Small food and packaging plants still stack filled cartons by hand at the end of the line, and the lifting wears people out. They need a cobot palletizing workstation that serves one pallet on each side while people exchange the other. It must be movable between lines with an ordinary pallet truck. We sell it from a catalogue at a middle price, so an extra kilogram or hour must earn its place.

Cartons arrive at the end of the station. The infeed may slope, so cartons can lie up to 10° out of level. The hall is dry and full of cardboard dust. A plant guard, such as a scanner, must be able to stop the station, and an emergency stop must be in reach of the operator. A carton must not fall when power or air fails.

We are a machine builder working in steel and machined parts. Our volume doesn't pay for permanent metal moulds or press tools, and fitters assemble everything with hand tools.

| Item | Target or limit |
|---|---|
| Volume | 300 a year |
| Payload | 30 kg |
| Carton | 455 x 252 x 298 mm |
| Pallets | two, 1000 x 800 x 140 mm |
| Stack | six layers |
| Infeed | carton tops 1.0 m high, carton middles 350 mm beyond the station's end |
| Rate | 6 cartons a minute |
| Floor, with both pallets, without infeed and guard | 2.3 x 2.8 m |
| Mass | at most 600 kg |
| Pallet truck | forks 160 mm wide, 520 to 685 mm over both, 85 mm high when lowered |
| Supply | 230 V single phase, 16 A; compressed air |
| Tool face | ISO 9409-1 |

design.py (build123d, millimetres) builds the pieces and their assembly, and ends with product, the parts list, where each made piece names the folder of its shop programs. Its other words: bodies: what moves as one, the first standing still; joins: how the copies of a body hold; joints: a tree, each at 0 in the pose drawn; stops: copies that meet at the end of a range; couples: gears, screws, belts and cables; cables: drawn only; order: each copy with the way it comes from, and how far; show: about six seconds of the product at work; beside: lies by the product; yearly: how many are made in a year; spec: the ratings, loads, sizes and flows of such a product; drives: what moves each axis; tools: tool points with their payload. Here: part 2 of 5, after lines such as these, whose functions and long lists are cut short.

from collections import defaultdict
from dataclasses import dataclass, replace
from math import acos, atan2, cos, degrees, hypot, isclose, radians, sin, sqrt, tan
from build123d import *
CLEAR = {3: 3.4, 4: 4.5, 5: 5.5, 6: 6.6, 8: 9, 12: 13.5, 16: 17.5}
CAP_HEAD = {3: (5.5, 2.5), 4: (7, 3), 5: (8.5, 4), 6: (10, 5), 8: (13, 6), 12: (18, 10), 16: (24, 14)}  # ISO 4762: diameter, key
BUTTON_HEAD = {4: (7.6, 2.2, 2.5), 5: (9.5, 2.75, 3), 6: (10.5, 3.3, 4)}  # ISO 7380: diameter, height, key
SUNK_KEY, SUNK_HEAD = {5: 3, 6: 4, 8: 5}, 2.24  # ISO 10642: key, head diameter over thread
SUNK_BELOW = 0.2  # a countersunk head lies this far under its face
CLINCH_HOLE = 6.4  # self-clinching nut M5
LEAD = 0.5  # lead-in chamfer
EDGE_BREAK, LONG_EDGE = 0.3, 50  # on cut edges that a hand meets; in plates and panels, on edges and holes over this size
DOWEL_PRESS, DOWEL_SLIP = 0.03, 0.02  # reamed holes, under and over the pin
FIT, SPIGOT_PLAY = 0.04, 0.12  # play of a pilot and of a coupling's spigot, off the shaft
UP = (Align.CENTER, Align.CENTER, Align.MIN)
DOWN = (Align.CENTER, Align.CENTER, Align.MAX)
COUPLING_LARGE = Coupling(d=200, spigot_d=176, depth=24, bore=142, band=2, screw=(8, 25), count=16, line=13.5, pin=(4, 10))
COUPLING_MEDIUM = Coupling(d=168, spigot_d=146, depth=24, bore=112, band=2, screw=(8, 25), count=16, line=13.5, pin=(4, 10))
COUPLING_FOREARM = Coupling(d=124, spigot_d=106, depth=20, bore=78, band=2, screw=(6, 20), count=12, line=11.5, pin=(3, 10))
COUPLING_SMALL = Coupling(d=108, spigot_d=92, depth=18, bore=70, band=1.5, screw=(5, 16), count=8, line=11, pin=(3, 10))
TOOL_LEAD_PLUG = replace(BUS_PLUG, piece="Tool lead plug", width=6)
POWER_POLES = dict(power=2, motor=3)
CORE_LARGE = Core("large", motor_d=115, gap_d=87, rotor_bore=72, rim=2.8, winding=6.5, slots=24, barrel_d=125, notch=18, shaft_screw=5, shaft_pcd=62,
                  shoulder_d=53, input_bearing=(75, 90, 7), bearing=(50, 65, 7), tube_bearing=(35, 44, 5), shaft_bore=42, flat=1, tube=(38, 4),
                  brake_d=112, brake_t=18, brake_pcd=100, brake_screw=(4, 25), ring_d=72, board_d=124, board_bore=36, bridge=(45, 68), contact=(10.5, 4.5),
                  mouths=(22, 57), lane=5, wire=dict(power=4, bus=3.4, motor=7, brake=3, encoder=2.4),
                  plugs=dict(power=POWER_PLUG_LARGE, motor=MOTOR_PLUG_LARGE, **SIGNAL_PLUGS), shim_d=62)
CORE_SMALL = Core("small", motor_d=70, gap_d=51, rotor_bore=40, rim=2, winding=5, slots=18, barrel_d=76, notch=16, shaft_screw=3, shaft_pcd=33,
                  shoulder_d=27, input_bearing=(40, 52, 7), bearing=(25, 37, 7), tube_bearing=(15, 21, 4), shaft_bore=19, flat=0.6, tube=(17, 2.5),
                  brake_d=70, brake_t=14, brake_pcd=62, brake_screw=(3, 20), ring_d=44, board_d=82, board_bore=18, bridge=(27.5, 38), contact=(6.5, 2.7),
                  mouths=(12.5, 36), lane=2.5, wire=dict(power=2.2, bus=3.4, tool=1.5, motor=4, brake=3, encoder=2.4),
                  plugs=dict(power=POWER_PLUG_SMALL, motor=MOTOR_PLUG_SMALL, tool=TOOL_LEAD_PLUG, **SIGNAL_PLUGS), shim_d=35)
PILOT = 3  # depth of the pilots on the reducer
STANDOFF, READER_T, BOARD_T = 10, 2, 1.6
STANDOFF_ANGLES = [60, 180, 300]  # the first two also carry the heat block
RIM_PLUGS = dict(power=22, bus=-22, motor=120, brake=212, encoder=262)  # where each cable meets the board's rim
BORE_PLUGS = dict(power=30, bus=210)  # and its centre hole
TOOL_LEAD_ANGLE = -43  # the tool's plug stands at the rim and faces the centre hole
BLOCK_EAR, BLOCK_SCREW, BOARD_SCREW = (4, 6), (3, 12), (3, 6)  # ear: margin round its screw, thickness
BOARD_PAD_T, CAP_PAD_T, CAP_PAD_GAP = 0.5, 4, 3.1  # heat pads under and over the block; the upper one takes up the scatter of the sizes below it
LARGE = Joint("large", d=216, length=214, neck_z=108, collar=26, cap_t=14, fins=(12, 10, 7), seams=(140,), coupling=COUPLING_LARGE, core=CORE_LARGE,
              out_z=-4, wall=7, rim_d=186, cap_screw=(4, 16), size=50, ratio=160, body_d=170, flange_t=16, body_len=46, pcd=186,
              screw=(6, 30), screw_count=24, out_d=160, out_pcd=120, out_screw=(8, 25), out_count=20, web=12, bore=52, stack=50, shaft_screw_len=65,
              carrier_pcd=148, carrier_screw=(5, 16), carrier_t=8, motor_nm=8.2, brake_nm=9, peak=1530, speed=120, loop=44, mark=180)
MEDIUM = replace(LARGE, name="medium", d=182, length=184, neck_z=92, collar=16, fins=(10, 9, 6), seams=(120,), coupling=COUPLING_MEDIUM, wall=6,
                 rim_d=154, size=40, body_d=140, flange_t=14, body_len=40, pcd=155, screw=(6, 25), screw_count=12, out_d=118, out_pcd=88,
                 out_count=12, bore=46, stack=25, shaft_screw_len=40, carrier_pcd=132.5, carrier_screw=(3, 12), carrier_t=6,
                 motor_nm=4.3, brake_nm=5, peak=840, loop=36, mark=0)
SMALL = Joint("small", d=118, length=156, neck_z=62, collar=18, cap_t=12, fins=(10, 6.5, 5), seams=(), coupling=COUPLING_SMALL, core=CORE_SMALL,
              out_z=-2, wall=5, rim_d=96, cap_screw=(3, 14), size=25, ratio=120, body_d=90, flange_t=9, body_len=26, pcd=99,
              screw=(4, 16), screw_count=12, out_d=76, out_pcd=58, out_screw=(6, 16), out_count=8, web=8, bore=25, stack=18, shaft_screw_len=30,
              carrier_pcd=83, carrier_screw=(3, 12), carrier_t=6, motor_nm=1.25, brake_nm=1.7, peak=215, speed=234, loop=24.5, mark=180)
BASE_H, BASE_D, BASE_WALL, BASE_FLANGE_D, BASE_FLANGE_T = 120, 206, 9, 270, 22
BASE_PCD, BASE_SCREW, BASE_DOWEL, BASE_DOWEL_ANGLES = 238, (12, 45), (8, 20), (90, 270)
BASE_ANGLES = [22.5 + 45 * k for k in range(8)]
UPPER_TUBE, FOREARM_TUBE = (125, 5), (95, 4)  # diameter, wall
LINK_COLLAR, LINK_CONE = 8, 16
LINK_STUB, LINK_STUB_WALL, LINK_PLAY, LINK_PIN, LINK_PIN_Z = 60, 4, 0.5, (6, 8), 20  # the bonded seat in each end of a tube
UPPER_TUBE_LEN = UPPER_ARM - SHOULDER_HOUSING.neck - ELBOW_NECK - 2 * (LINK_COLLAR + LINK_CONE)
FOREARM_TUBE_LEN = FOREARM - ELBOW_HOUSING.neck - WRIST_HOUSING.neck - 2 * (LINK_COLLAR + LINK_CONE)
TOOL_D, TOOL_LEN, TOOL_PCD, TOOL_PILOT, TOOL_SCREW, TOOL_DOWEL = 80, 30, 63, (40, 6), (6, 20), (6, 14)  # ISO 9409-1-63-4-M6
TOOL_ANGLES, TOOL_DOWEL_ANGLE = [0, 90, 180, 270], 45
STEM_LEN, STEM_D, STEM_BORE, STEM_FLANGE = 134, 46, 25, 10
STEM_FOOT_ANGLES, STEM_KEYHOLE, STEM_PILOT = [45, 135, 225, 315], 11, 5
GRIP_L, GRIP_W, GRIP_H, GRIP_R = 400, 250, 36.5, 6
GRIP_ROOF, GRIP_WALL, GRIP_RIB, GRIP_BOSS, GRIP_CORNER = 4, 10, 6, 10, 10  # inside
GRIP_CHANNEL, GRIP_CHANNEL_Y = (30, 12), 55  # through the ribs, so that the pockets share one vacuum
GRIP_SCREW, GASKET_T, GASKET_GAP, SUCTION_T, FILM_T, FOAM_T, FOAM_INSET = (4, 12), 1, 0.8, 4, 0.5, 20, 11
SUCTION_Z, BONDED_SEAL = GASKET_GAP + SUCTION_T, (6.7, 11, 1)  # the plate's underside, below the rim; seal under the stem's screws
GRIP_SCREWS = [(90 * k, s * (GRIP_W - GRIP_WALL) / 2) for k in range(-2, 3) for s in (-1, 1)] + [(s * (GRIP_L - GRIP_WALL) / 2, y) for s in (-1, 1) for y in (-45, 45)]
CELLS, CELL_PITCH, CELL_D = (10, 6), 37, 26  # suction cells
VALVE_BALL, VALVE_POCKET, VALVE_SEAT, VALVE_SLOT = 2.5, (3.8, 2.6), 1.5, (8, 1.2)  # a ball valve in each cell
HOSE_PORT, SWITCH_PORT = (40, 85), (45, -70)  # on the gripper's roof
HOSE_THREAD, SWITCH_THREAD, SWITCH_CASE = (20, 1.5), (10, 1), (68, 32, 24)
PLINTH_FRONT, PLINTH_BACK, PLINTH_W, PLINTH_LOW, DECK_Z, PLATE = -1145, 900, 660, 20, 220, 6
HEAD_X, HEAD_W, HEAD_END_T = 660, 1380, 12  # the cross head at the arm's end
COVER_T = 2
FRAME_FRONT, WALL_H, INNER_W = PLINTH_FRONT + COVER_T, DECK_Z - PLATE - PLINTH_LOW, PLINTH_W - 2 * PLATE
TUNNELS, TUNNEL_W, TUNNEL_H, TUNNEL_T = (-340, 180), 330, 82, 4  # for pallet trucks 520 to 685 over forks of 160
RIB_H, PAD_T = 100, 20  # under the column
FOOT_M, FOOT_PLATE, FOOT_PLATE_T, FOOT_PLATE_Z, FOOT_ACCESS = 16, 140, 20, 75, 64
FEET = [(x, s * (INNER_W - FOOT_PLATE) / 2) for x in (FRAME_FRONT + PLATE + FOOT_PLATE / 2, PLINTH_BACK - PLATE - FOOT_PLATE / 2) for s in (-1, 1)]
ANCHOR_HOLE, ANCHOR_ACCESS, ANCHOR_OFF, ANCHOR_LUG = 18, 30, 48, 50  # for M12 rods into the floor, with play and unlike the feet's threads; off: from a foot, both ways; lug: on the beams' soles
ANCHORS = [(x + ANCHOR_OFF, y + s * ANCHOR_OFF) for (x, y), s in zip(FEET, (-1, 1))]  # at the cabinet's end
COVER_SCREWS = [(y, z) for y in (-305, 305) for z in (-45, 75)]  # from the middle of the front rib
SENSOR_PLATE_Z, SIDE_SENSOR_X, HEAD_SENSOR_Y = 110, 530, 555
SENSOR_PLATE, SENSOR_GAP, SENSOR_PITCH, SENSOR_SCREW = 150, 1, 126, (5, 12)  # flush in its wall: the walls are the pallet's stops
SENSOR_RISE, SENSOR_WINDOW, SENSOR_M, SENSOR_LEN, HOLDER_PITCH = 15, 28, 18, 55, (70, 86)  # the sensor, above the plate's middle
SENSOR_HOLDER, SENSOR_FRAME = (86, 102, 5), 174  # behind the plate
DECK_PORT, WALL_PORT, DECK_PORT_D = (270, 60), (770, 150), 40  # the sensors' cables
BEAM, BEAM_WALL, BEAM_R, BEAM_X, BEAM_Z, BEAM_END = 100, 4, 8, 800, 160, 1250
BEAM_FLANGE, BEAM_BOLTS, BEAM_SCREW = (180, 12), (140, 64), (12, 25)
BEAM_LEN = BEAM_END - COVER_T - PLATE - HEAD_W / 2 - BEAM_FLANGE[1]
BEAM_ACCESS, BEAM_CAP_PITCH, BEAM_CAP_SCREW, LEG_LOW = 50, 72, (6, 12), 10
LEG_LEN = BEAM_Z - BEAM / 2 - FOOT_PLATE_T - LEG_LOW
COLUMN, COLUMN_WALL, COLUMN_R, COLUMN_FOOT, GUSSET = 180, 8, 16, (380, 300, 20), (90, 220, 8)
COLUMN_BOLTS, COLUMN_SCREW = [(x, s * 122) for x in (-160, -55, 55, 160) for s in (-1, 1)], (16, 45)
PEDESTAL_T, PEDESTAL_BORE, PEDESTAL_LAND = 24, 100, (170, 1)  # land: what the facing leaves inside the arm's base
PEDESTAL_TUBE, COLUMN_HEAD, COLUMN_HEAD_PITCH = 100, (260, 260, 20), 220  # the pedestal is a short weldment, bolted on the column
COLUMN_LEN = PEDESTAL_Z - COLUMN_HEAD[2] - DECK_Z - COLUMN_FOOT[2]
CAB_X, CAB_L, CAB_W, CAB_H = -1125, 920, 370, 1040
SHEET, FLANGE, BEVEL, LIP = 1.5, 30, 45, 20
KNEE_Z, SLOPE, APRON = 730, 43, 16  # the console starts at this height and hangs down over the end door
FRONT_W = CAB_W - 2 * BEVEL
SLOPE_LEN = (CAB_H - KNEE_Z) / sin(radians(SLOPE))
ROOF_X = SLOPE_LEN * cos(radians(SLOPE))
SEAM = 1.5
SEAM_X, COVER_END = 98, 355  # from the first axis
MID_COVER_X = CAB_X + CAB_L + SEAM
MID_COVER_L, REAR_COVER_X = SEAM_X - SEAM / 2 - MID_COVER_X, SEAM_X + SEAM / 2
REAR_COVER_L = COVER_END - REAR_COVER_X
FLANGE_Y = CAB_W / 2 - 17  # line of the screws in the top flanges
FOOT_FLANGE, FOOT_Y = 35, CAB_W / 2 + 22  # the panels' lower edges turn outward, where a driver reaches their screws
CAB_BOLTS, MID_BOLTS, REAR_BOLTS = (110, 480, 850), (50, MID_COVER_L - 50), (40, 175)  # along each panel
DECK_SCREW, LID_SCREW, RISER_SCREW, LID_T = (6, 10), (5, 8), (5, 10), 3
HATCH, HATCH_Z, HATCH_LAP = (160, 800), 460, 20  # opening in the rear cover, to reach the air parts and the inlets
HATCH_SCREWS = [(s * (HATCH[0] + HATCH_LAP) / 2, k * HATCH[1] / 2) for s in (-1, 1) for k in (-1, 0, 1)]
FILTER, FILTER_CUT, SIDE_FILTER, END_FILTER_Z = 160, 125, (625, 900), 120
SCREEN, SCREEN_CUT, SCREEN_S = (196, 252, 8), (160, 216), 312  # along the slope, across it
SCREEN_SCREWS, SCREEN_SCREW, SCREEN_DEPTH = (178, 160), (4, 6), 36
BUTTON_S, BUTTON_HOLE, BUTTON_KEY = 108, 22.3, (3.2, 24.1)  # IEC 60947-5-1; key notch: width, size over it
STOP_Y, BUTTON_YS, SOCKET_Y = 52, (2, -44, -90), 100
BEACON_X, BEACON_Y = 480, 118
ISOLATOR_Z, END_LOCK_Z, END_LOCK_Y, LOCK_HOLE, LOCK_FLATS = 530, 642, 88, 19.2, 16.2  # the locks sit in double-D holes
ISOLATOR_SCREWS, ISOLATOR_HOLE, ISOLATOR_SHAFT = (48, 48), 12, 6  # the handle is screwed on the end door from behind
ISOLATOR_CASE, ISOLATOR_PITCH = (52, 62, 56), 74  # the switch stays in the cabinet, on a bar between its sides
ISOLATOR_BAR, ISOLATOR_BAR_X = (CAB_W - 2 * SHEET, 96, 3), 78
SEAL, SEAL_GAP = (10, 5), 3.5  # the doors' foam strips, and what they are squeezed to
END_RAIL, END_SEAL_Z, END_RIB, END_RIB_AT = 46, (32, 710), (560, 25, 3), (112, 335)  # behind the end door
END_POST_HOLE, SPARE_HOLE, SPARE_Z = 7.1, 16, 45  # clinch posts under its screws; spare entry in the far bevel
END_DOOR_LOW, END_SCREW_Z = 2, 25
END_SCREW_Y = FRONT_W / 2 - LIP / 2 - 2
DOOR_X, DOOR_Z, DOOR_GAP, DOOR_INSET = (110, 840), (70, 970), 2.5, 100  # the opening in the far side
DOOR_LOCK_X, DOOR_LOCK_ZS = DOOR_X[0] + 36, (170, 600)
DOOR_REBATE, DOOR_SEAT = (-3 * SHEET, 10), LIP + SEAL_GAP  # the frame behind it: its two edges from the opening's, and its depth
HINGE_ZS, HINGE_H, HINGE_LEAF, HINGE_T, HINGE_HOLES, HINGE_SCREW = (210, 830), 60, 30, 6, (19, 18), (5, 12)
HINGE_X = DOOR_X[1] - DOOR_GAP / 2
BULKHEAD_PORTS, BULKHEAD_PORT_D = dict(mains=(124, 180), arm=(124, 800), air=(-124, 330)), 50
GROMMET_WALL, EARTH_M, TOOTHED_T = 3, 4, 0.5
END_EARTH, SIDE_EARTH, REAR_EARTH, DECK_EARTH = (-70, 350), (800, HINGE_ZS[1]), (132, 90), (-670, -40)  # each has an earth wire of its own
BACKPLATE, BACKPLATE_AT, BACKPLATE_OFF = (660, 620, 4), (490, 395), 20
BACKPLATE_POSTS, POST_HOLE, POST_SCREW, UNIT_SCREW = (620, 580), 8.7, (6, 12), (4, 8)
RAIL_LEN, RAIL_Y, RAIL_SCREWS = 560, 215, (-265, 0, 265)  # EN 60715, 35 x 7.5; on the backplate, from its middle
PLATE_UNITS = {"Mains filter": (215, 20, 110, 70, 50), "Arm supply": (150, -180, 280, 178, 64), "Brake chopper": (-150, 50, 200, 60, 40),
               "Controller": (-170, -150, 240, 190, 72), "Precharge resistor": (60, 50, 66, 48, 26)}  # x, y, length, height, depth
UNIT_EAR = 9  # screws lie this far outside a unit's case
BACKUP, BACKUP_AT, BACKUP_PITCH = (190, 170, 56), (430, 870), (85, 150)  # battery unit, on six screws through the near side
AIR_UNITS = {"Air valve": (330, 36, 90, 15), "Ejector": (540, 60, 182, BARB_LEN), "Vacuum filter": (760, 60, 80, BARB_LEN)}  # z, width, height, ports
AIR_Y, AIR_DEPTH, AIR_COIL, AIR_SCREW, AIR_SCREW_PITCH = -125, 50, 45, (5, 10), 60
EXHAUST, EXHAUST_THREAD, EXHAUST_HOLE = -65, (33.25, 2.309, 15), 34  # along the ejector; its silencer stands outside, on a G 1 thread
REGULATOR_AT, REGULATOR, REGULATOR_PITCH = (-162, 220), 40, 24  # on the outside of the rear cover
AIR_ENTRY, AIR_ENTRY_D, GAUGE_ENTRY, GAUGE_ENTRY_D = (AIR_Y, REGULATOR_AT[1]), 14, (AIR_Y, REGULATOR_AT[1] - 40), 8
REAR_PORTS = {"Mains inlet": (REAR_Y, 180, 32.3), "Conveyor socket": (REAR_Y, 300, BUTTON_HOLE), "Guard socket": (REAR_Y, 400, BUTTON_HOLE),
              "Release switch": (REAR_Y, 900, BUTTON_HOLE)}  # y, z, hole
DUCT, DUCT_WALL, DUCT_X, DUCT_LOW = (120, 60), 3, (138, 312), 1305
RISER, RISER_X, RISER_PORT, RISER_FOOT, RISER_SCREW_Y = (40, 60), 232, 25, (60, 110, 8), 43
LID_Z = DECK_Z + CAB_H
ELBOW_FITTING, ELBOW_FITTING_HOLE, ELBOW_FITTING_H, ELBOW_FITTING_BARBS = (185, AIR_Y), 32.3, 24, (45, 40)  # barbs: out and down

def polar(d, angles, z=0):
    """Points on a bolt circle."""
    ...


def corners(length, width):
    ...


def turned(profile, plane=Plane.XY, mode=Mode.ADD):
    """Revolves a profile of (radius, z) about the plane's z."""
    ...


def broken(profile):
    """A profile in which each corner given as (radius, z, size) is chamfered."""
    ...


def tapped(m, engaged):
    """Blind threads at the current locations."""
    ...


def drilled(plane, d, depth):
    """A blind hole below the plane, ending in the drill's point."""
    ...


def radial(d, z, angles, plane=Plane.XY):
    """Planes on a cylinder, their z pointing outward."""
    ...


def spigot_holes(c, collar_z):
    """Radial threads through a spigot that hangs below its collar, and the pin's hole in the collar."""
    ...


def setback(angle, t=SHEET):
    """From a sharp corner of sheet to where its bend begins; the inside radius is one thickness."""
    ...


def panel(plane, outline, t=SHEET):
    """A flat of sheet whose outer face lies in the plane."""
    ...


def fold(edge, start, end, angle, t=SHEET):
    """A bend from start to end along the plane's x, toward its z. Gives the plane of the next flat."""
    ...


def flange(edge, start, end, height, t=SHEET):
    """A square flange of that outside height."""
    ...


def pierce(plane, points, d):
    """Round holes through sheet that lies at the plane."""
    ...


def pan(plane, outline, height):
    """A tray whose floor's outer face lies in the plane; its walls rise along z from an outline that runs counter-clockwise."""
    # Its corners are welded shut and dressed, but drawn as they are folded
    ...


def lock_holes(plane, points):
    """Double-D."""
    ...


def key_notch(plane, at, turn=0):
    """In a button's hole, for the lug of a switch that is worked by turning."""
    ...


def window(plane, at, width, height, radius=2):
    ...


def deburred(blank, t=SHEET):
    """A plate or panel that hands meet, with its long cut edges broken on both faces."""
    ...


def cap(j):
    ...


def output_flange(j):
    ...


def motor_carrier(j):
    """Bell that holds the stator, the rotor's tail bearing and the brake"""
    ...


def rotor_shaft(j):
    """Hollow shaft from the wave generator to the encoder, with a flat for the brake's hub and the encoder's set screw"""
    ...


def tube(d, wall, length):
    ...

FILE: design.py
def wire_tube_profile(j):
    k = j.core
    bore, foot, r, seat, neck = k.tube_bore / 2, k.tube_foot / 2, k.tube[0] / 2, k.tube_bearing[0] / 2 - 0.01, j.out_z + 1
    return broken([(bore, j.tube_z), (foot, j.tube_z, LEAD), (foot, neck), (r, neck + LEAD), (r, j.tube_bearing_z), (seat, j.tube_bearing_z),
                   (seat, j.tube_end, LEAD), (bore, j.tube_end, LEAD)])


def wire_tube(j):
    """Turns with the output and guards the cables. One turned seat carries its bearing and the output encoder's ring, under a nut"""
    with BuildPart() as pipe:
        turned(wire_tube_profile(j))
    return pipe.part


def band(c):
    """Drawn as cut, about 1 % under size; stretched on, it lies flush and is shut in between shoulder and collar."""
    return tube(c.sleeve_d, c.band, c.depth - 0.5)


def plug_places(k):
    """On a drive board, each with its x along the lead that leaves it."""
    inner, outer = k.mouths
    tool = {("tool", "centre"): Rot(0, 0, TOOL_LEAD_ANGLE) * Pos(outer - TOOL_LEAD_PLUG.depth, 0) * Rot(0, 0, 180)} if "tool" in k.plugs else {}
    return {**{(kind, "centre"): Rot(0, 0, angle) * Pos(inner, k.lane) * Rot(0, 0, 180) for kind, angle in BORE_PLUGS.items()},
            **{(kind, "rim"): Rot(0, 0, angle) * Pos(outer, 0) for kind, angle in RIM_PLUGS.items()}, **tool}


def drive_board(k):
    """Bare board of a joint's servo drive"""
    with BuildPart() as board:
        with BuildSketch():
            Circle(k.board_d / 2)
            Circle(k.board_bore / 2, mode=Mode.SUBTRACT)
            with Locations(*polar(k.brake_pcd, STANDOFF_ANGLES)):
                Circle(1.6, mode=Mode.SUBTRACT)
            for (kind, _), place in plug_places(k).items():
                if kind in POWER_POLES:
                    with Locations(place * Pos(-k.plugs[kind].depth / 2, 0)), GridLocations(0, k.contact[0], 1, POWER_POLES[kind]):
                        Circle(k.contact[1] / 2, mode=Mode.SUBTRACT)
        extrude(amount=BOARD_T)
    return board.part


def block_screws(k):
    """x points to the motor's plug."""
    return polar(k.brake_pcd, [a - RIM_PLUGS["motor"] for a in STANDOFF_ANGLES[:2]])


def block_outline(k):
    (x, y, _), (reach, width), margin = block_screws(k)[1], k.bridge, BLOCK_EAR[0]
    half = [(reach, width / 2), (x + margin, y + margin), (x - margin, y + margin)]
    with BuildSketch() as outline:
        Polygon(*half, *[(along, -across) for along, across in half[::-1]], align=None)
        fillet(outline.vertices(), margin - 1)
    return outline.sketch


def block_width(k):
    """Between its ears."""
    return 2 * (block_screws(k)[1][1] - BLOCK_EAR[0])


def heat_block(j):
    """Leads the power stage's heat from the board to the finned cap. It stands on two of the board's posts"""
    k, outline = j.core, block_outline(j.core)
    with BuildPart() as block:
        extrude(outline, j.block_h)
        Box(k.board_d, block_width(k), BOARD_PAD_T, align=UP, mode=Mode.SUBTRACT)
        with Locations(*[(0, s * block_width(k), BLOCK_EAR[1]) for s in (-1, 1)]):
            Box(k.board_d, block_width(k), j.block_h, align=UP, mode=Mode.SUBTRACT)
        with Locations(*block_screws(k)):
            Hole(CLEAR[BLOCK_SCREW[0]] / 2)
    return block.part


def make_heat_block_large():
    return heat_block(LARGE)


def make_heat_block_medium():
    return heat_block(MEDIUM)


def make_heat_block_small():
    return heat_block(SMALL)


def make_cap_large():
    return cap(LARGE)


def make_cap_medium():
    return cap(MEDIUM)


def make_cap_small():
    return cap(SMALL)


def make_output_flange_large():
    return output_flange(LARGE)


def make_output_flange_medium():
    return output_flange(MEDIUM)


def make_output_flange_small():
    return output_flange(SMALL)


def make_motor_carrier_large():
    return motor_carrier(LARGE)


def make_motor_carrier_medium():
    return motor_carrier(MEDIUM)


def make_motor_carrier_small():
    return motor_carrier(SMALL)


def make_rotor_shaft_large():
    return rotor_shaft(LARGE)


def make_rotor_shaft_medium():
    return rotor_shaft(MEDIUM)


def make_rotor_shaft_small():
    return rotor_shaft(SMALL)


def make_wire_tube_large():
    return wire_tube(LARGE)


def make_wire_tube_medium():
    return wire_tube(MEDIUM)


def make_wire_tube_small():
    return wire_tube(SMALL)


def make_band_large():
    return band(COUPLING_LARGE)


def make_band_medium():
    return band(COUPLING_MEDIUM)


def make_band_forearm():
    return band(COUPLING_FOREARM)


def make_band_small():
    return band(COUPLING_SMALL)


def make_drive_board_large():
    return drive_board(CORE_LARGE)


def make_drive_board_small():
    return drive_board(CORE_SMALL)


# ---------------------------------------------------------------- links and gripper


def link_flange_profile(c, pipe):
    """z = 0 on the socket's face; the tube stands on the cone."""
    d, wall = pipe
    spigot, stub, seat = (c.spigot_d - SPIGOT_PLAY) / 2, d / 2 - wall - LINK_PLAY / 2, LINK_COLLAR + LINK_CONE
    bore = min(c.bore / 2, stub - LINK_STUB_WALL)
    step = [(bore, 4), (c.bore / 2, 0)] if bore < c.bore / 2 else []
    return broken([(c.bore / 2, -c.depth, LEAD), (spigot, -c.depth, 1), (spigot, 0), (c.d / 2, 0, LEAD), (c.d / 2, LINK_COLLAR),
                   (d / 2, seat - 4), (d / 2, seat), (stub, seat), (stub, seat + LINK_STUB, 1), (bore, seat + LINK_STUB, LEAD), *step])


def link_pin_seat(pipe, z):
    return radial(pipe[0], z, [0])[0]


def link_flange(c, pipe):
    with BuildPart() as end:
        turned(link_flange_profile(c, pipe))
        spigot_holes(c, 0)
        with Locations(link_pin_seat(pipe, LINK_COLLAR + LINK_CONE + LINK_PIN_Z)):
            Hole((LINK_PIN[0] - DOWEL_PRESS) / 2, 2 * LINK_PIN[1])
    return end.part


def link_pin_seats(pipe, length):
    """In one line, so that the axes at the link's two ends are parallel."""
    return [link_pin_seat(pipe, z) for z in (LINK_PIN_Z, length - LINK_PIN_Z)]


def link_tube(pipe, length):
    stock = tube(*pipe, length)
    with BuildPart() as link:
        add(stock)
        with Locations(*link_pin_seats(pipe, length)):
            Hole((LINK_PIN[0] + DOWEL_SLIP) / 2, LINK_PIN[1])
    return link.part


def make_upper_arm_flange():
    return link_flange(COUPLING_MEDIUM, UPPER_TUBE)


def make_forearm_root_flange():
    return link_flange(COUPLING_FOREARM, FOREARM_TUBE)


def make_forearm_tip_flange():
    return link_flange(COUPLING_SMALL, FOREARM_TUBE)


def make_upper_arm_tube():
    return link_tube(UPPER_TUBE, UPPER_TUBE_LEN)


def make_forearm_tube():
    return link_tube(FOREARM_TUBE, FOREARM_TUBE_LEN)


def stem_profile():
    """z = 0 on the gripper. The waist is sunk afterwards."""
    bore, pilot, r = STEM_BORE / 2, (TOOL_PILOT[0] - FIT) / 2, TOOL_D / 2
    return broken([(bore, -PILOT), (pilot, -PILOT, LEAD), (pilot, 0), (r, 0, LEAD), (r, STEM_LEN, LEAD), (pilot, STEM_LEN),
                   (pilot, STEM_LEN + STEM_PILOT, LEAD), (bore, STEM_LEN + STEM_PILOT)])


def make_gripper_stem():
    top = STEM_LEN - STEM_FLANGE
    with BuildPart() as stem:
        turned(stem_profile())
        turned([(STEM_D / 2, STEM_FLANGE), (TOOL_D, STEM_FLANGE), (TOOL_D, top), (STEM_D / 2, top)], mode=Mode.SUBTRACT)
        with Locations(*polar(TOOL_PCD, TOOL_ANGLES, STEM_LEN)):
            Hole(CLEAR[TOOL_SCREW[0]] / 2, STEM_FLANGE)
        with Locations(*polar(TOOL_PCD, [TOOL_DOWEL_ANGLE], STEM_LEN)):
            Hole((TOOL_DOWEL[0] - DOWEL_PRESS) / 2, STEM_FLANGE)
        with Locations(*polar(TOOL_PCD, TOOL_ANGLES, STEM_FLANGE)):  # the upper screws and their driver pass here
            Hole(STEM_KEYHOLE / 2, STEM_FLANGE)
        with Locations(*polar(TOOL_PCD, STEM_FOOT_ANGLES, STEM_FLANGE)):
            Hole(TOOL_SCREW[0] / 2, STEM_FLANGE)
    return stem.part


def gripper_pockets():
    """Middle and size of each pocket: three across the length, split by ribs."""
    inner = GRIP_L - 2 * GRIP_WALL
    length = (inner - 2 * GRIP_RIB) / 3
    return [((k * (length + GRIP_RIB), 0), length, GRIP_W - 2 * GRIP_WALL) for k in (-1, 0, 1)]


def gripper_channels():
    """Middles of the ways through the ribs."""
    (x, _), length, _ = gripper_pockets()[-1]
    return corners(2 * x - length - GRIP_RIB, 2 * GRIP_CHANNEL_Y)


def make_gripper_body():
    """Vacuum chamber, z = 0 on its roof, which is thicker under the stem. Two ribs bear the suction plate against the air outside."""
    with BuildPart() as body:
        with BuildSketch():
            RectangleRounded(GRIP_L, GRIP_W, GRIP_R)
        extrude(amount=-GRIP_H)
        chamfer(body.faces().filter_by(Plane.XY).edges(), EDGE_BREAK)
        for at, length, width in gripper_pockets():
            with BuildSketch(Plane.XY.offset(-GRIP_H)):
                with Locations(at):
                    RectangleRounded(length, width, GRIP_CORNER)
            extrude(amount=GRIP_H - (GRIP_ROOF if at[0] else GRIP_BOSS), mode=Mode.SUBTRACT)
        with Locations(*[(x, y, -GRIP_H) for x, y in gripper_channels()]):
            Box(2 * GRIP_RIB, *GRIP_CHANNEL, align=UP, mode=Mode.SUBTRACT)
        Cylinder(TOOL_PILOT[0] / 2, PILOT + 1, align=DOWN, mode=Mode.SUBTRACT)
        with Locations(*polar(TOOL_PCD, STEM_FOOT_ANGLES)):
            Hole(CLEAR[TOOL_SCREW[0]] / 2, GRIP_BOSS)
        for at, (m, _) in ((HOSE_PORT, HOSE_THREAD), (SWITCH_PORT, SWITCH_THREAD)):
            with Locations(at):
                Hole(m / 2, GRIP_BOSS)
        with Locations(*[Location((x, y, -GRIP_H), (180, 0, 0)) for x, y in GRIP_SCREWS]):
            tapped(GRIP_SCREW[0], GRIP_SCREW[1] - SUCTION_Z)
    return body.part


def suction_cells():
    return [((i - (CELLS[0] - 1) / 2) * CELL_PITCH, (k - (CELLS[1] - 1) / 2) * CELL_PITCH) for i in range(CELLS[0]) for k in range(CELLS[1])]


def make_gripper_gasket():
    with BuildPart() as gasket:
        with BuildSketch():
            RectangleRounded(GRIP_L, GRIP_W, GRIP_R)
            for at, length, width in gripper_pockets():
                with Locations(at):
                    RectangleRounded(length, width, GRIP_CORNER, mode=Mode.SUBTRACT)
            with Locations(*GRIP_SCREWS):
                Circle(CLEAR[GRIP_SCREW[0]] / 2, mode=Mode.SUBTRACT)
        extrude(amount=GASKET_T)
    return gasket.part


def suction_blank():
    return plate(GRIP_L, GRIP_W, SUCTION_T, [(CLEAR[GRIP_SCREW[0]], GRIP_SCREWS)], GRIP_R)


def make_suction_plate():
    """A ball lies in a pocket over each cell. Where no carton covers the cell, the draught lifts it onto its seat and shuts the cell"""
    blank = suction_blank()
    with BuildPart() as valves:
        add(blank)
        chamfer(valves.faces().sort_by(Axis.Z)[0].outer_wire().edges(), EDGE_BREAK)
        for x, y in suction_cells():
            drilled(Plane((x, y, 0), z_dir=(0, 0, -1)), *VALVE_POCKET)
        with Locations(*suction_cells()):
            Hole(VALVE_SEAT / 2)
    return valves.part


def foam_outline():
    """Inside the plate's screws."""
    RectangleRounded(GRIP_L - 2 * FOAM_INSET, GRIP_W - 2 * FOAM_INSET, GRIP_R)


def make_valve_film():
    """Keeps the balls in. Each lies on a slot that it cannot close"""
    with BuildPart() as film:
        with BuildSketch():
            foam_outline()
            with Locations(*suction_cells()):
                SlotOverall(*VALVE_SLOT, mode=Mode.SUBTRACT)
        extrude(amount=FILM_T)
    return film.part


def make_suction_foam():
    with BuildPart() as foam:
        with BuildSketch():
            foam_outline()
            with Locations(*suction_cells()):
                Circle(CELL_D / 2, mode=Mode.SUBTRACT)
        extrude(amount=FOAM_T)
    return foam.part


# ---------------------------------------------------------------- plinth, beams and column


def plate(length, width, t, holes=(), radius=0):
    """A rectangular plate about its middle, on z = 0; holes: (diameter, points)."""
    with BuildPart() as flat:
        with BuildSketch():
            RectangleRounded(length, width, radius) if radius else Rectangle(length, width)
            for d, points in holes:
                with Locations(*points):
                    Circle(d / 2, mode=Mode.SUBTRACT)
        extrude(amount=t)
    return flat.part


def box_tube(width, height, wall, radius, length):
    with BuildPart() as pipe:
        with BuildSketch():
            RectangleRounded(width, height, radius)
            RectangleRounded(width - 2 * wall, height - 2 * wall, radius - wall, mode=Mode.SUBTRACT)
        extrude(amount=length)
    return pipe.part


SENSOR_SCREWS = corners(SENSOR_PITCH, SENSOR_PITCH)
HOLDER_SCREWS = [(x, y + SENSOR_RISE) for x, y in corners(*HOLDER_PITCH)]


def sensor_opening(at):
    with BuildSketch() as opening:
        with Locations(at):
            RectangleRounded(SENSOR_PLATE + 2 * SENSOR_GAP, SENSOR_PLATE + 2 * SENSOR_GAP, PLATE)
    extrude(opening.sketch, PLATE, mode=Mode.SUBTRACT)


def deck_screws():
    """Threads in the deck for the cabinet and the column's covers."""
    xs = [CAB_X + x for x in CAB_BOLTS] + [MID_COVER_X + x for x in MID_BOLTS] + [REAR_COVER_X + x for x in REAR_BOLTS]
    return [(x, s * FOOT_Y) for x in xs for s in (-1, 1)]


def deck_blank():
    half = [(FRAME_FRONT, PLINTH_W / 2), (HEAD_X, PLINTH_W / 2), (HEAD_X, HEAD_W / 2), (PLINTH_BACK, HEAD_W / 2)]
    with BuildPart() as deck:
        with BuildSketch():
            Polygon(*[(x, -y) for x, y in half], *half[::-1], align=None)
            for d, points in ((FOOT_ACCESS, FEET), (CLEAR[COLUMN_SCREW[0]], COLUMN_BOLTS), (DECK_SCREW[0], deck_screws()), (DECK_PORT_D, [DECK_PORT]),
                              (EARTH_M, [DECK_EARTH]), (ANCHOR_ACCESS, ANCHORS)):
                with Locations(*points):
                    Circle(d / 2, mode=Mode.SUBTRACT)
        extrude(amount=PLATE)
    return deck.part


def make_deck():
    return deburred(deck_blank(), PLATE)


def side_wall_blank():
    """x as in the station, y up from the plinth's lower edge."""
    with BuildPart() as wall:
        with BuildSketch():
            with Locations((FRAME_FRONT, 0)):
                Rectangle(PLINTH_BACK - PLATE - FRAME_FRONT, WALL_H, align=Align.MIN)
            with Locations(*[(x, 0) for x in TUNNELS]):
                RectangleRounded(TUNNEL_W, 2 * TUNNEL_H, TUNNEL_T, mode=Mode.SUBTRACT)
            with Locations((WALL_PORT[0], WALL_PORT[1] - PLINTH_LOW)):
                Circle(DECK_PORT_D / 2, mode=Mode.SUBTRACT)
        extrude(amount=PLATE)
        sensor_opening((SIDE_SENSOR_X, SENSOR_PLATE_Z - PLINTH_LOW))
    return wall.part


def make_side_wall():
    return deburred(side_wall_blank(), PLATE)


HEAD_WALL_L = (HEAD_W - PLINTH_W) / 2 - HEAD_END_T
HEAD_WALL_Y, WALL_MID_Z = (PLINTH_W + HEAD_WALL_L) / 2, PLINTH_LOW + WALL_H / 2
HEAD_SENSOR = (HEAD_SENSOR_Y - HEAD_WALL_Y, SENSOR_PLATE_Z - WALL_MID_Z)
HEAD_END_BOLTS = [(BEAM_X - (HEAD_X + PLINTH_BACK) / 2 + x, BEAM_Z - WALL_MID_Z + z) for x, z in corners(*BEAM_BOLTS)]


def front_rib_blank():
    return plate(INNER_W, WALL_H, PLATE, [(DECK_SCREW[0], COVER_SCREWS)])


def make_front_rib():
    return deburred(front_rib_blank(), PLATE)


def plinth_cover_blank():
    return plate(PLINTH_W, WALL_H + PLATE, COVER_T, [(CLEAR[DECK_SCREW[0]], [(y, z - PLATE / 2) for y, z in COVER_SCREWS])], radius=2)


def make_plinth_cover():
    return deburred(plinth_cover_blank(), COVER_T)


def back_wall_blank():
    return plate(HEAD_W - 2 * HEAD_END_T, WALL_H, PLATE)


def make_back_wall():
    return deburred(back_wall_blank(), PLATE)


def head_wall_blank():
    with BuildPart() as wall:
        Box(HEAD_WALL_L, WALL_H, PLATE, align=UP)
        sensor_opening(HEAD_SENSOR)
    return wall.part


def make_head_wall():
    return deburred(head_wall_blank(), PLATE)


def head_end_blank():
    return plate(PLINTH_BACK - HEAD_X, WALL_H, HEAD_END_T, [(BEAM_SCREW[0], HEAD_END_BOLTS)])


def make_head_end():
    return deburred(head_end_blank(), HEAD_END_T)


def fork_tunnel_blank():
    """z = 0 on its top, x along it."""
    t, half = TUNNEL_T, TUNNEL_W / 2 - TUNNEL_T
    with BuildPart() as channel:
        panel(Plane.XY.offset(-t), corners(INNER_W, 2 * half)[:2] + corners(INNER_W, 2 * half)[:1:-1], t)
        for s in (-1, 1):
            flange(Plane((0, s * half, 0), (-s, 0, 0), (0, 0, -1)), -INNER_W / 2, INNER_W / 2, TUNNEL_H + t, t)
    return channel.part


def make_fork_tunnel():
    return deburred(fork_tunnel_blank(), TUNNEL_T)


def make_column_rib():
    return plate(INNER_W, RIB_H, PLATE)


def make_column_pad():
    return plate(*COLUMN_FOOT[:2], PAD_T, [(COLUMN_SCREW[0], COLUMN_BOLTS)])


def make_foot_plate():
    """The second hole is for a floor anchor's rod."""
    return plate(FOOT_PLATE, FOOT_PLATE, FOOT_PLATE_T, [(FOOT_M, [(0, 0)]), (ANCHOR_HOLE, [(ANCHOR_OFF, ANCHOR_OFF)])])

def make_sensor_plate():
    """The sensor looks through its window from 3 behind its face."""
    blank, m = plate(SENSOR_PLATE, SENSOR_PLATE, PLATE, [(SENSOR_WINDOW, [(0, SENSOR_RISE)])], radius=PLATE - SENSOR_GAP), SENSOR_SCREW[0]
    with BuildPart() as cover:
        add(blank)
        with Locations(*[(x, y, PLATE) for x, y in SENSOR_SCREWS + HOLDER_SCREWS]):
            CounterSinkHole(CLEAR[m] / 2, SUNK_HEAD * m / 2 + SUNK_BELOW, PLATE, 90)
    return cover.part


def make_sensor_holder():
    return plate(*SENSOR_HOLDER, [(SENSOR_M + 0.3, [(0, 0)]), (SENSOR_SCREW[0], corners(*HOLDER_PITCH))], radius=4)


def make_sensor_frame():
    """Welded behind the wall's opening"""
    blank = plate(SENSOR_FRAME, SENSOR_FRAME, PLATE, [(SENSOR_SCREW[0], SENSOR_SCREWS)], radius=PLATE)
    with BuildPart() as frame:
        add(blank)
        with BuildSketch():
            with Locations((0, SENSOR_RISE)):
                RectangleRounded(SENSOR_HOLDER[0] + PLATE, SENSOR_HOLDER[1] + PLATE, PLATE)
        extrude(amount=PLATE, mode=Mode.SUBTRACT)
    return frame.part


BEAM_FOOT_AT = BEAM_LEN - BEAM / 2  # along the tube


def make_beam_tube():
    tube_stock = box_tube(BEAM, BEAM, BEAM_WALL, BEAM_R, BEAM_LEN)
    with BuildPart() as beam:
        add(tube_stock)
        with Locations(Plane.XZ * Pos(0, BEAM_FOOT_AT)):  # a key reaches the levelling foot from above
            Cylinder(BEAM_ACCESS / 2, BEAM, mode=Mode.SUBTRACT)
        below, *_, above = beam.faces().filter_by(Plane.XZ).sort_by(Axis.Y)
        chamfer([face.inner_wires()[0].edge() for face in (below, above)], EDGE_BREAK)
    return beam.part


def make_beam_flange():
    return plate(BEAM_FLANGE[0], BEAM + 20, BEAM_FLANGE[1], [(CLEAR[BEAM_SCREW[0]], corners(*BEAM_BOLTS))], radius=BEAM_R)


def make_beam_end():
    return plate(BEAM, BEAM, PLATE, [(BEAM_CAP_SCREW[0], corners(BEAM_CAP_PITCH, BEAM_CAP_PITCH)), (BEAM_ACCESS, [(0, 0)])], radius=BEAM_R)


def make_beam_cap():
    return plate(BEAM, BEAM, COVER_T, [(CLEAR[BEAM_CAP_SCREW[0]], corners(BEAM_CAP_PITCH, BEAM_CAP_PITCH))], radius=BEAM_R)


def make_beam_sole():
    """It runs on past the beam as a lug for a floor anchor's rod."""
    return plate(BEAM + ANCHOR_LUG, BEAM, FOOT_PLATE_T, [(FOOT_M, [(-ANCHOR_LUG / 2, 0)]), (ANCHOR_HOLE, [(BEAM / 2, 0)])], radius=BEAM_R)


def make_beam_leg():
    return box_tube(BEAM, BEAM, BEAM_WALL, BEAM_R, LEG_LEN)


def make_column_tube():
    return box_tube(COLUMN, COLUMN, COLUMN_WALL, COLUMN_R, COLUMN_LEN)


def make_column_foot():
    return plate(*COLUMN_FOOT, [(CLEAR[COLUMN_SCREW[0]], COLUMN_BOLTS), (PEDESTAL_BORE, [(0, 0)])], radius=10)


def make_gusset():
    run, rise, t = GUSSET
    with BuildPart() as gusset:
        with BuildSketch():
            Polygon((12, 0), (run, 0), (run, 15), (15, rise), (0, rise), (0, 12), align=None)
        extrude(amount=t)
    return gusset.part


HEAD_BOLTS = corners(COLUMN_HEAD_PITCH, COLUMN_HEAD_PITCH)


def make_column_head():
    return plate(*COLUMN_HEAD, [(COLUMN_SCREW[0], HEAD_BOLTS), (PEDESTAL_BORE, [(0, 0)])], radius=10)


def make_pedestal_flange():
    return plate(*COLUMN_HEAD, [(CLEAR[COLUMN_SCREW[0]], HEAD_BOLTS), (PEDESTAL_BORE, [(0, 0)])], radius=10)


def make_pedestal_tube():
    return box_tube(COLUMN, COLUMN, COLUMN_WALL, COLUMN_R, PEDESTAL_TUBE)


def make_pedestal():
    """The seat on which the arm is dowelled and bolted; faced after it is welded on its tube and flange."""
    bore, r, land, top = PEDESTAL_BORE / 2, BASE_FLANGE_D / 2, PEDESTAL_LAND[0] / 2, PEDESTAL_T + PEDESTAL_LAND[1]
    with BuildPart() as head:
        turned([(bore, 0), (r, 0), (r, PEDESTAL_T), (land, PEDESTAL_T), (land, top), (bore, top)])
        with Locations(*polar(BASE_PCD, BASE_ANGLES, PEDESTAL_T)):
            Hole(BASE_SCREW[0] / 2, PEDESTAL_T)
        with Locations(*polar(BASE_PCD, BASE_DOWEL_ANGLES, PEDESTAL_T)):
            Hole((BASE_DOWEL[0] - DOWEL_PRESS) / 2, PEDESTAL_T)
    return head.part


# ---------------------------------------------------------------- cabinet

UPHILL = Vector(cos(radians(SLOPE)), 0, sin(radians(SLOPE)))
SKYWARD = Vector(-sin(radians(SLOPE)), 0, cos(radians(SLOPE)))
CONSOLE = Plane((0, 0, KNEE_Z), UPHILL, SKYWARD)  # x up the slope, y across
END_DOOR = Plane((0, 0, 0), (0, -1, 0), (-1, 0, 0))  # y up, z outward
NEAR_SIDE = Plane((0, -CAB_W / 2, 0), (1, 0, 0), (0, -1, 0))  # x along the cabinet, y up
FAR_SIDE = Plane((0, CAB_W / 2, 0), (1, 0, 0), (0, -1, 0))
FAR_BEVEL = Plane((SHEET + BEVEL / 2, (CAB_W - BEVEL) / 2, 0), (-1, -1, 0), (-1, 1, 0))  # y up, z outward
WALL_TOP, COVER_TOP = CAB_H - SHEET, CAB_H - LID_T
BACKPLATE_FACE = Plane((BACKPLATE_AT[0], BACKPLATE_OFF - CAB_W / 2, BACKPLATE_AT[1]), (-1, 0, 0), (0, 1, 0))


def side_edge(x, z, outward):
    """The edge of the near side's flat through (x, z), from which a flange bends inward."""
    return Plane((x, -CAB_W / 2, z), Vector(outward).cross(Vector(0, 1, 0)), (0, 1, 0))


def foot_edge():
    """The near side's lower edge, from which its foot bends outward; x runs against the cabinet's."""
    return Plane((0, SHEET - CAB_W / 2, setback(90)), (-1, 0, 0), (0, -1, 0))


MITRE = tan(radians(90 - SLOPE) / 2)  # where the sides' upright bevels meet those of the console


def cabinet_side():
    """The near side without its openings. In front it has a 45 degree bevel, and behind that the lip on which the end door lies."""
    front, low, top, back = SHEET + BEVEL + setback(45), setback(90), WALL_TOP - setback(90), CAB_L - setback(90)
    knee = KNEE_Z + (front * UPHILL.Z - BEVEL) / UPHILL.X
    ridge = front + (top - knee) / tan(radians(SLOPE))
    root, tip = -(KNEE_Z - front * MITRE), -(KNEE_Z - SHEET - 0.5)
    slant, lip = BEVEL * sqrt(2) - 2 * setback(45), LIP - setback(45)
    with BuildPart() as side:
        panel(Plane((0, SHEET - CAB_W / 2, 0), (1, 0, 0), (0, -1, 0)), [(front, low), (back, low), (back, top), (ridge, top), (front, knee)])
        face = fold(side_edge(front, 0, (-1, 0, 0)), root, -low, 45)
        panel(face, [(root, 0), (-low, 0), (0, low), (0, slant), (tip, slant)])
        panel(fold(face.shift_origin(face.origin + face.y_dir * slant), tip, 0, 45), [(tip, 0), (0, 0), (0, lip), (tip, lip)])
        flange(side_edge(0, top, (0, 0, 1)), 2 - back, -ridge - 6, FLANGE)
        flange(foot_edge(), 2 - back, -front - 4, FOOT_FLANGE)
        flange(side_edge(back, 0, (1, 0, 0)), low + 2, top - 2, FLANGE)
        pierce(Plane.XY, [(x, -FOOT_Y) for x in CAB_BOLTS], CLEAR[DECK_SCREW[0]])
        pierce(END_DOOR.offset(-SHEET), [(END_SCREW_Y, END_SCREW_Z)], END_POST_HOLE)
    return side.part


BACKUP_SCREWS = [(k * BACKUP_PITCH[0], s * BACKUP_PITCH[1] / 2) for k in (-1, 0, 1) for s in (-1, 1)]


def near_side_blank():
    blank = cabinet_side()
    with BuildPart() as side:
        add(blank)
        window(NEAR_SIDE, SIDE_FILTER, FILTER_CUT, FILTER_CUT)
        pierce(NEAR_SIDE, [(BACKPLATE_AT[0] + x, BACKPLATE_AT[1] + z) for x, z in corners(*BACKPLATE_POSTS)], POST_HOLE)
        pierce(NEAR_SIDE, [(BACKUP_AT[0] + x, BACKUP_AT[1] + z) for x, z in BACKUP_SCREWS], CLEAR[UNIT_SCREW[0]])
    return side.part


def make_near_side():
    return deburred(near_side_blank())


def door_outline(gap=0):
    """The side door's opening; its upper front corner follows the console."""
    (x0, x1), (z0, z1) = (DOOR_X[0] + gap, DOOR_X[1] - gap), (DOOR_Z[0] + gap, DOOR_Z[1] - gap)
    foot, rise = KNEE_Z - (DOOR_INSET + gap) / cos(radians(SLOPE)), tan(radians(SLOPE))
    return [(x0, z0), (x1, z0), (x1, z1), ((z1 - foot) / rise, z1), (x0, foot + x0 * rise)]


def hinge_holes(side):
    return [(HINGE_X + side * HINGE_HOLES[0], z + s * HINGE_HOLES[1]) for z in HINGE_ZS for s in (-1, 1)]


def far_side_blank():
    blank = mirror(cabinet_side(), Plane.XZ)
    with BuildPart() as side:
        add(blank)
        with BuildSketch(FAR_SIDE):
            Polygon(*door_outline(), align=None)
        extrude(amount=SHEET, mode=Mode.SUBTRACT)
        pierce(FAR_SIDE, hinge_holes(1), CLINCH_HOLE)
        pierce(FAR_BEVEL, [(0, SPARE_Z)], SPARE_HOLE)
    return side.part


def make_far_side():
    return deburred(far_side_blank())


def side_door_blank():
    """A pan that lies flush in the opening and presses its rim into the frame's seal."""
    with BuildPart() as door:
        pan(FAR_SIDE, door_outline(DOOR_GAP), LIP)
        pierce(FAR_SIDE, hinge_holes(-1), CLINCH_HOLE)
        lock_holes(FAR_SIDE, [(DOOR_LOCK_X, z) for z in DOOR_LOCK_ZS])
    return door.part


def make_side_door():
    return deburred(side_door_blank())


def rebate_outline(gap):
    """The opening as it is seen from outside."""
    return [(-x, z) for x, z in door_outline(gap)[::-1]]


def make_door_frame():
    """Rebate all round the side door, welded behind the opening. It carries the seal, and the locks catch behind it"""
    outer, inner = DOOR_REBATE
    with BuildPart() as frame:
        pan(Plane.XY, rebate_outline(outer), DOOR_SEAT)
        with BuildSketch():
            Polygon(*rebate_outline(inner), align=None)
        extrude(amount=SHEET, mode=Mode.SUBTRACT)
    return frame.part


def console_blank():
    """Apron, sloping desk with its two bevels, and roof."""
    low, high, w = setback(90 - SLOPE), SLOPE_LEN - setback(SLOPE), FRONT_W / 2 - setback(45)
    drop = BEVEL - SHEET / 2
    slant, ends = drop * sqrt(2) - setback(45), (low + 2, high - 4, SLOPE_LEN + drop / tan(radians(SLOPE)) - 4, drop * MITRE + 2)
    roof, wide, ear = CAB_L - ROOF_X - setback(SLOPE), CAB_W / 2 - 1, BEVEL / sin(radians(SLOPE))
    edge = lambda s, outward: Plane(CONSOLE.origin + UPHILL * s, outward.cross(-SKYWARD), -SKYWARD)
    with BuildPart() as console:
        panel(CONSOLE.offset(-SHEET), [(low, -w), (high, -w), (high, w), (low, w)])
        panel(fold(edge(low, -UPHILL), -w, w, 90 - SLOPE), [(-w, 0), (w, 0), (w, APRON - low), (-w, APRON - low)])
        panel(fold(edge(high, UPHILL), -w, w, SLOPE), [(-w, 0), (w, 0), (wide, ear), (wide, roof), (-wide, roof), (-wide, ear)])
        for s in (-1, 1):
            root = Plane(CONSOLE.origin + Vector(0, s * w, 0), UPHILL * -s, -SKYWARD)
            a, b, c, d = (-s * along for along in ends)
            panel(fold(root, a, b, 45), [(a, 0), (b, 0), (c, slant), (d, slant)])
        window(CONSOLE, (SCREEN_S, 0), *SCREEN_CUT)
        pierce(CONSOLE, [(SCREEN_S + s, y) for s, y in corners(*SCREEN_SCREWS)], CLEAR[SCREEN_SCREW[0]])
        pierce(CONSOLE, [(BUTTON_S, y) for y in (SOCKET_Y, STOP_Y, *BUTTON_YS)], BUTTON_HOLE)
        key_notch(CONSOLE, (BUTTON_S, STOP_Y))
        pierce(Plane.XY.offset(CAB_H), [(BEACON_X, s * BEACON_Y) for s in (-1, 1)], BUTTON_HOLE)
    return console.part


def make_console():
    return deburred(console_blank())


def end_door_blank():
    """y up from the deck, the outer face on z = 0."""
    top, w = KNEE_Z - APRON - SEAM, FRONT_W / 2
    with BuildPart() as door:
        panel(Plane.XY.offset(-SHEET), [(-w, END_DOOR_LOW), (w, END_DOOR_LOW), (w, top), (-w, top)])
        window(Plane.XY, (0, END_FILTER_Z), FILTER_CUT, FILTER_CUT)
        pierce(Plane.XY, [(0, ISOLATOR_Z)], ISOLATOR_HOLE)
        pierce(Plane.XY, [(y, ISOLATOR_Z + z) for y, z in corners(*ISOLATOR_SCREWS)], CLEAR[UNIT_SCREW[0]])
        lock_holes(Plane.XY, [(s * END_LOCK_Y, END_LOCK_Z) for s in (-1, 1)])
        pierce(Plane.XY, [(s * END_SCREW_Y, END_SCREW_Z) for s in (-1, 1)], CLEAR[LID_SCREW[0]])
    return door.part


def make_end_door():
    return deburred(end_door_blank())


def make_end_door_rib():
    """Keeps the end door flat against its seal"""
    return plate(*END_RIB)


def make_end_rail():
    """Sill or head of the end door's opening, welded between the sides' lips; y points into the opening"""
    w, flat = FRONT_W / 2 - LIP, END_RAIL - setback(90)
    with BuildPart() as rail:
        panel(Plane.XY, [(-w, 0), (w, 0), (w, flat), (-w, flat)])
        flange(Plane((0, flat, 0), (1, 0, 0), (0, 0, 1)), -w, w, LIP)
    return rail.part


ISOLATOR_FEET = [(0, s * ISOLATOR_PITCH / 2) for s in (-1, 1)]


def make_isolator_bar():
    return plate(*ISOLATOR_BAR, [(UNIT_SCREW[0], ISOLATOR_FEET)])


def make_bulkhead():
    """Closes the cabinet toward the column, from deck to roof"""
    ports = [(y, z - WALL_TOP / 2) for y, z in BULKHEAD_PORTS.values()]
    return plate(CAB_W - 10, WALL_TOP, SHEET, [(BULKHEAD_PORT_D, ports)], radius=2)


def unit_screws(name):
    """On the backplate."""
    x, y, length, height, _ = PLATE_UNITS[name]
    return [(x + dx, y + dy) for dx, dy in corners(length + 2 * UNIT_EAR, height - 2 * UNIT_EAR)]


EARTH_SCREWS = {"terminals": (-280, 120), "end door": (75, -70), "deck": (45, -70), "side door": (15, -70)}  # one for each earth wire
BACKPLATE_THREADS = [p for name in PLATE_UNITS for p in unit_screws(name)] + [(x, RAIL_Y) for x in RAIL_SCREWS] + list(EARTH_SCREWS.values())


def make_backplate():
    return plate(*BACKPLATE, [(CLEAR[POST_SCREW[0]], corners(*BACKPLATE_POSTS)), (UNIT_SCREW[0], BACKPLATE_THREADS)], radius=4)


def cover_flanges(start, end, screws, turn=0):
    """Top and bottom flange of a cover's near wall; turned half round, of its far wall."""
    spin = Rot(0, 0, turn)
    flange(Plane(spin * side_edge(0, COVER_TOP - setback(90), (0, 0, 1)).location), -end, -start, FLANGE)
    flange(Plane(spin * foot_edge().location), -end, -start, FOOT_FLANGE)
    for y, z, d in ((FOOT_Y, 0, CLEAR[DECK_SCREW[0]]), (FLANGE_Y, COVER_TOP, CLINCH_HOLE)):
        pierce(Plane(spin * Pos(0, 0, z)), [(x, -y) for x in screws], d)


def mid_cover_blank():
    """Beside the column, flanged all round; x from its middle."""
    half, low, top = MID_COVER_L / 2 - setback(90), setback(90), COVER_TOP - setback(90)
    with BuildPart() as cover:
        panel(NEAR_SIDE.offset(-SHEET), [(-half, low), (half, low), (half, top), (-half, top)])
        cover_flanges(2 - half, half - 2, [x - MID_COVER_L / 2 for x in MID_BOLTS])
        for s in (-1, 1):
            flange(side_edge(s * half, 0, (s, 0, 0)), *sorted((s * (low + 2), s * (top - 2))), FLANGE)
    return cover.part


def make_mid_cover():
    return deburred(mid_cover_blank())


def air_screws(name):
    return [(AIR_Y, AIR_UNITS[name][0] + s * AIR_SCREW_PITCH / 2) for s in (-1, 1)]


REGULATOR_SCREWS = [(0, s * REGULATOR_PITCH / 2) for s in (-1, 1)]
EXHAUST_AT = (AIR_Y, AIR_UNITS["Ejector"][0] + EXHAUST)


def rear_cover_blank():
    """U round the column's back, which carries the air parts and the inlets."""
    b, w, top = setback(90), CAB_W / 2, COVER_TOP - setback(90)
    end, back = REAR_COVER_L - b, Plane((REAR_COVER_L, 0, 0), (0, 1, 0), (1, 0, 0))
    with BuildPart() as cover:
        panel(back.offset(-SHEET), [(b - w, b), (w - b, b), (w - b, top), (b - w, top)])
        for s in (-1, 1):
            span = sorted((s * b, s * top))
            wall = fold(Plane((REAR_COVER_L, s * (w - b), 0), (0, 0, s), (-1, 0, 0)), *span, 90)
            panel(wall, [(span[0], 0), (span[1], 0), (span[1], end - b), (span[0], end - b)])
            flange(wall.shift_origin(wall.origin + wall.y_dir * (end - b)), span[0] + 2, span[1] - 2, FLANGE)
            cover_flanges(*sorted((-s * (b + 2), -s * (end - 50))), [-s * x for x in REAR_BOLTS], turn=90 + 90 * s)
        window(back, (0, HATCH_Z), *HATCH, 10)
        pierce(back, [(y, HATCH_Z + z) for y, z in HATCH_SCREWS], CLINCH_HOLE)
        for y, z, d in (*REAR_PORTS.values(), (*AIR_ENTRY, AIR_ENTRY_D), (*GAUGE_ENTRY, GAUGE_ENTRY_D), (*EXHAUST_AT, EXHAUST_HOLE)):
            pierce(back, [(y, z)], d)
        key_notch(back, REAR_PORTS["Release switch"][:2], 90)
        pierce(back, [p for name in AIR_UNITS for p in air_screws(name)], CLEAR[AIR_SCREW[0]])
        pierce(back, [(REGULATOR_AT[0], REGULATOR_AT[1] + z) for _, z in REGULATOR_SCREWS], CLEAR[AIR_SCREW[0]])
    return cover.part


def make_rear_cover():
    return deburred(rear_cover_blank())


def hatch_blank():
    return plate(HATCH[0] + 2 * HATCH_LAP, HATCH[1] + 2 * HATCH_LAP, SHEET, [(CLEAR[LID_SCREW[0]], HATCH_SCREWS)], radius=10)


def make_hatch():
    return deburred(hatch_blank())


def lid_screws(start, bolts, y=FLANGE_Y):
    return [(start + x, s * y) for x in bolts for s in (-1, 1)]


def front_lid_blank():
    """Slides round the column, under the pedestal; x from the first axis."""
    x0, x1, w, gap = MID_COVER_X, MID_COVER_X + MID_COVER_L, CAB_W / 2 - 1, COLUMN / 2 + 6
    with BuildPart() as lid:
        panel(Plane.XY, [(x0, -w), (x1, -w), (x1, w), (x0, w)], LID_T)
        window(Plane.XY, (gap, 0), 4 * gap, 2 * gap, COLUMN_R)
        pierce(Plane.XY, lid_screws(x0, MID_BOLTS), CLEAR[LID_SCREW[0]])
    return lid.part


def make_front_lid():
    return deburred(front_lid_blank(), LID_T)


def rear_lid_blank():
    w = CAB_W / 2 - 1
    with BuildPart() as lid:
        panel(Plane.XY, [(REAR_COVER_X, -w), (COVER_END, -w), (COVER_END, w), (REAR_COVER_X, w)], LID_T)
        pierce(Plane.XY, lid_screws(REAR_COVER_X, REAR_BOLTS) + [(RISER_X, s * RISER_SCREW_Y) for s in (-1, 1)], CLEAR[LID_SCREW[0]])
        pierce(Plane.XY, [(RISER_X, 0)], RISER_PORT)
        pierce(Plane.XY, [ELBOW_FITTING], ELBOW_FITTING_HOLE)
    return lid.part


def make_rear_lid():
    return deburred(rear_lid_blank(), LID_T)


DUCT_LEN, RISER_LEN = DUCT_X[1] - DUCT_X[0] - COVER_T, DUCT_LOW - LID_Z - RISER_FOOT[2]


def make_duct():
    """Carries the arm's cables from the riser to the base; y is up."""
    tube_stock = box_tube(*DUCT, DUCT_WALL, 2 * DUCT_WALL, DUCT_LEN)
    with BuildPart() as duct:
        add(tube_stock)
        with Locations(Plane((0, -DUCT[1] / 2, RISER_X - DUCT_X[0]), (1, 0, 0), (0, -1, 0))):
            Cylinder(RISER_PORT / 2, DUCT_WALL, align=DOWN, mode=Mode.SUBTRACT)
    return duct.part


def make_duct_end():
    return plate(*DUCT, COVER_T, radius=2 * DUCT_WALL)


def make_riser():
    return box_tube(*RISER, DUCT_WALL, 2 * DUCT_WALL, RISER_LEN)


def make_riser_foot():
    return plate(*RISER_FOOT, [(RISER[0] - 2 * DUCT_WALL, [(0, 0)]), (RISER_SCREW[0], [(0, s * RISER_SCREW_Y) for s in (-1, 1)])], radius=4)


# ---------------------------------------------------------------- bought parts


def key_socket(z, across, depth):
    with BuildSketch(Plane.XY.offset(z)) as hexagon:
        RegularPolygon(across / 2, 6, major_radius=False)
    extrude(hexagon.sketch, -depth, mode=Mode.SUBTRACT)


def hexagon(z, across, height):
    with BuildSketch(Plane.XY.offset(z)) as outline:
        RegularPolygon(across / 2, 6, major_radius=False)
    extrude(outline.sketch, height)


def shank(m, length):
    return [(0, -length), (m / 2 - 0.4, -length), (m / 2, 0.4 - length)]


def cap_screw(m, length):
    d, key = CAP_HEAD[m]
    with BuildPart() as screw:
        turned([*shank(m, length), (m / 2, 0), (d / 2, 0), (d / 2, 0.9 * m), (0.45 * d, m), (0, m)])
        key_socket(m, key, 0.55 * m)
    return screw.part


def button_screw(m, length):
    d, high, key = BUTTON_HEAD[m]
    with BuildPart() as screw:
        turned([*shank(m, length), (m / 2, 0), (d / 2, 0), (d / 2, 0.15 * high), (0.43 * d, 0.55 * high), (0.62 * key, high), (0, high)])
        key_socket(high, key, 0.6 * high)
    return screw.part


def sunk_screw(m, length):
    r = SUNK_HEAD * m / 2
    with BuildPart() as screw:
        turned([*shank(m, length), (m / 2, m / 2 - r), (r, 0), (0, 0)])
        key_socket(0, SUNK_KEY[m], 0.44 * m)
    return screw.part


def set_screw(m, length):
    with BuildPart() as screw:
        turned([*shank(m, length), (m / 2, 0), (0, 0)])
        key_socket(0, m / 2, m)
    return screw.part


def nut(m, across, height):
    with BuildPart() as ring:
        hexagon(0, across, height)
        Hole(m / 2)
    return ring.part


def round_part(*profile):
    with BuildPart() as part:
        turned(broken(list(profile)))
    return part.part


def dowel(d, length):
    return round_part((0, 0), (d / 2, 0, LEAD), (d / 2, length, LEAD), (0, length))


def make_diamond_dowel():
    """Its upper half bears only on two lands toward x, so that the distance to the round dowel is free."""
    (d, length), blank = BASE_DOWEL, dowel(*BASE_DOWEL)
    with BuildPart() as pin:
        add(blank)
        with BuildSketch(Plane.XY.offset(length / 2)):
            Circle(d)
            Polygon((0.72 * d, 0), (0, 0.42 * d), (-0.72 * d, 0), (0, -0.42 * d), align=None, mode=Mode.SUBTRACT)
        extrude(amount=length / 2, mode=Mode.SUBTRACT)
    return pin.part


def make_clinch_nut():
    return round_part((2.5, -0.9), (CLINCH_HOLE / 2, -0.9), (CLINCH_HOLE / 2, 0), (4.35, 0), (4.35, 2), (2.5, 2))


def make_clinch_post():
    return tube(POST_HOLE, POST_HOLE / 2 - 3, BACKPLATE_OFF)


def make_door_post():
    """The end door is screwed down on it, so that its seal isn't crushed."""
    return tube(END_POST_HOLE, (END_POST_HOLE - LID_SCREW[0]) / 2, SHEET + SEAL_GAP)
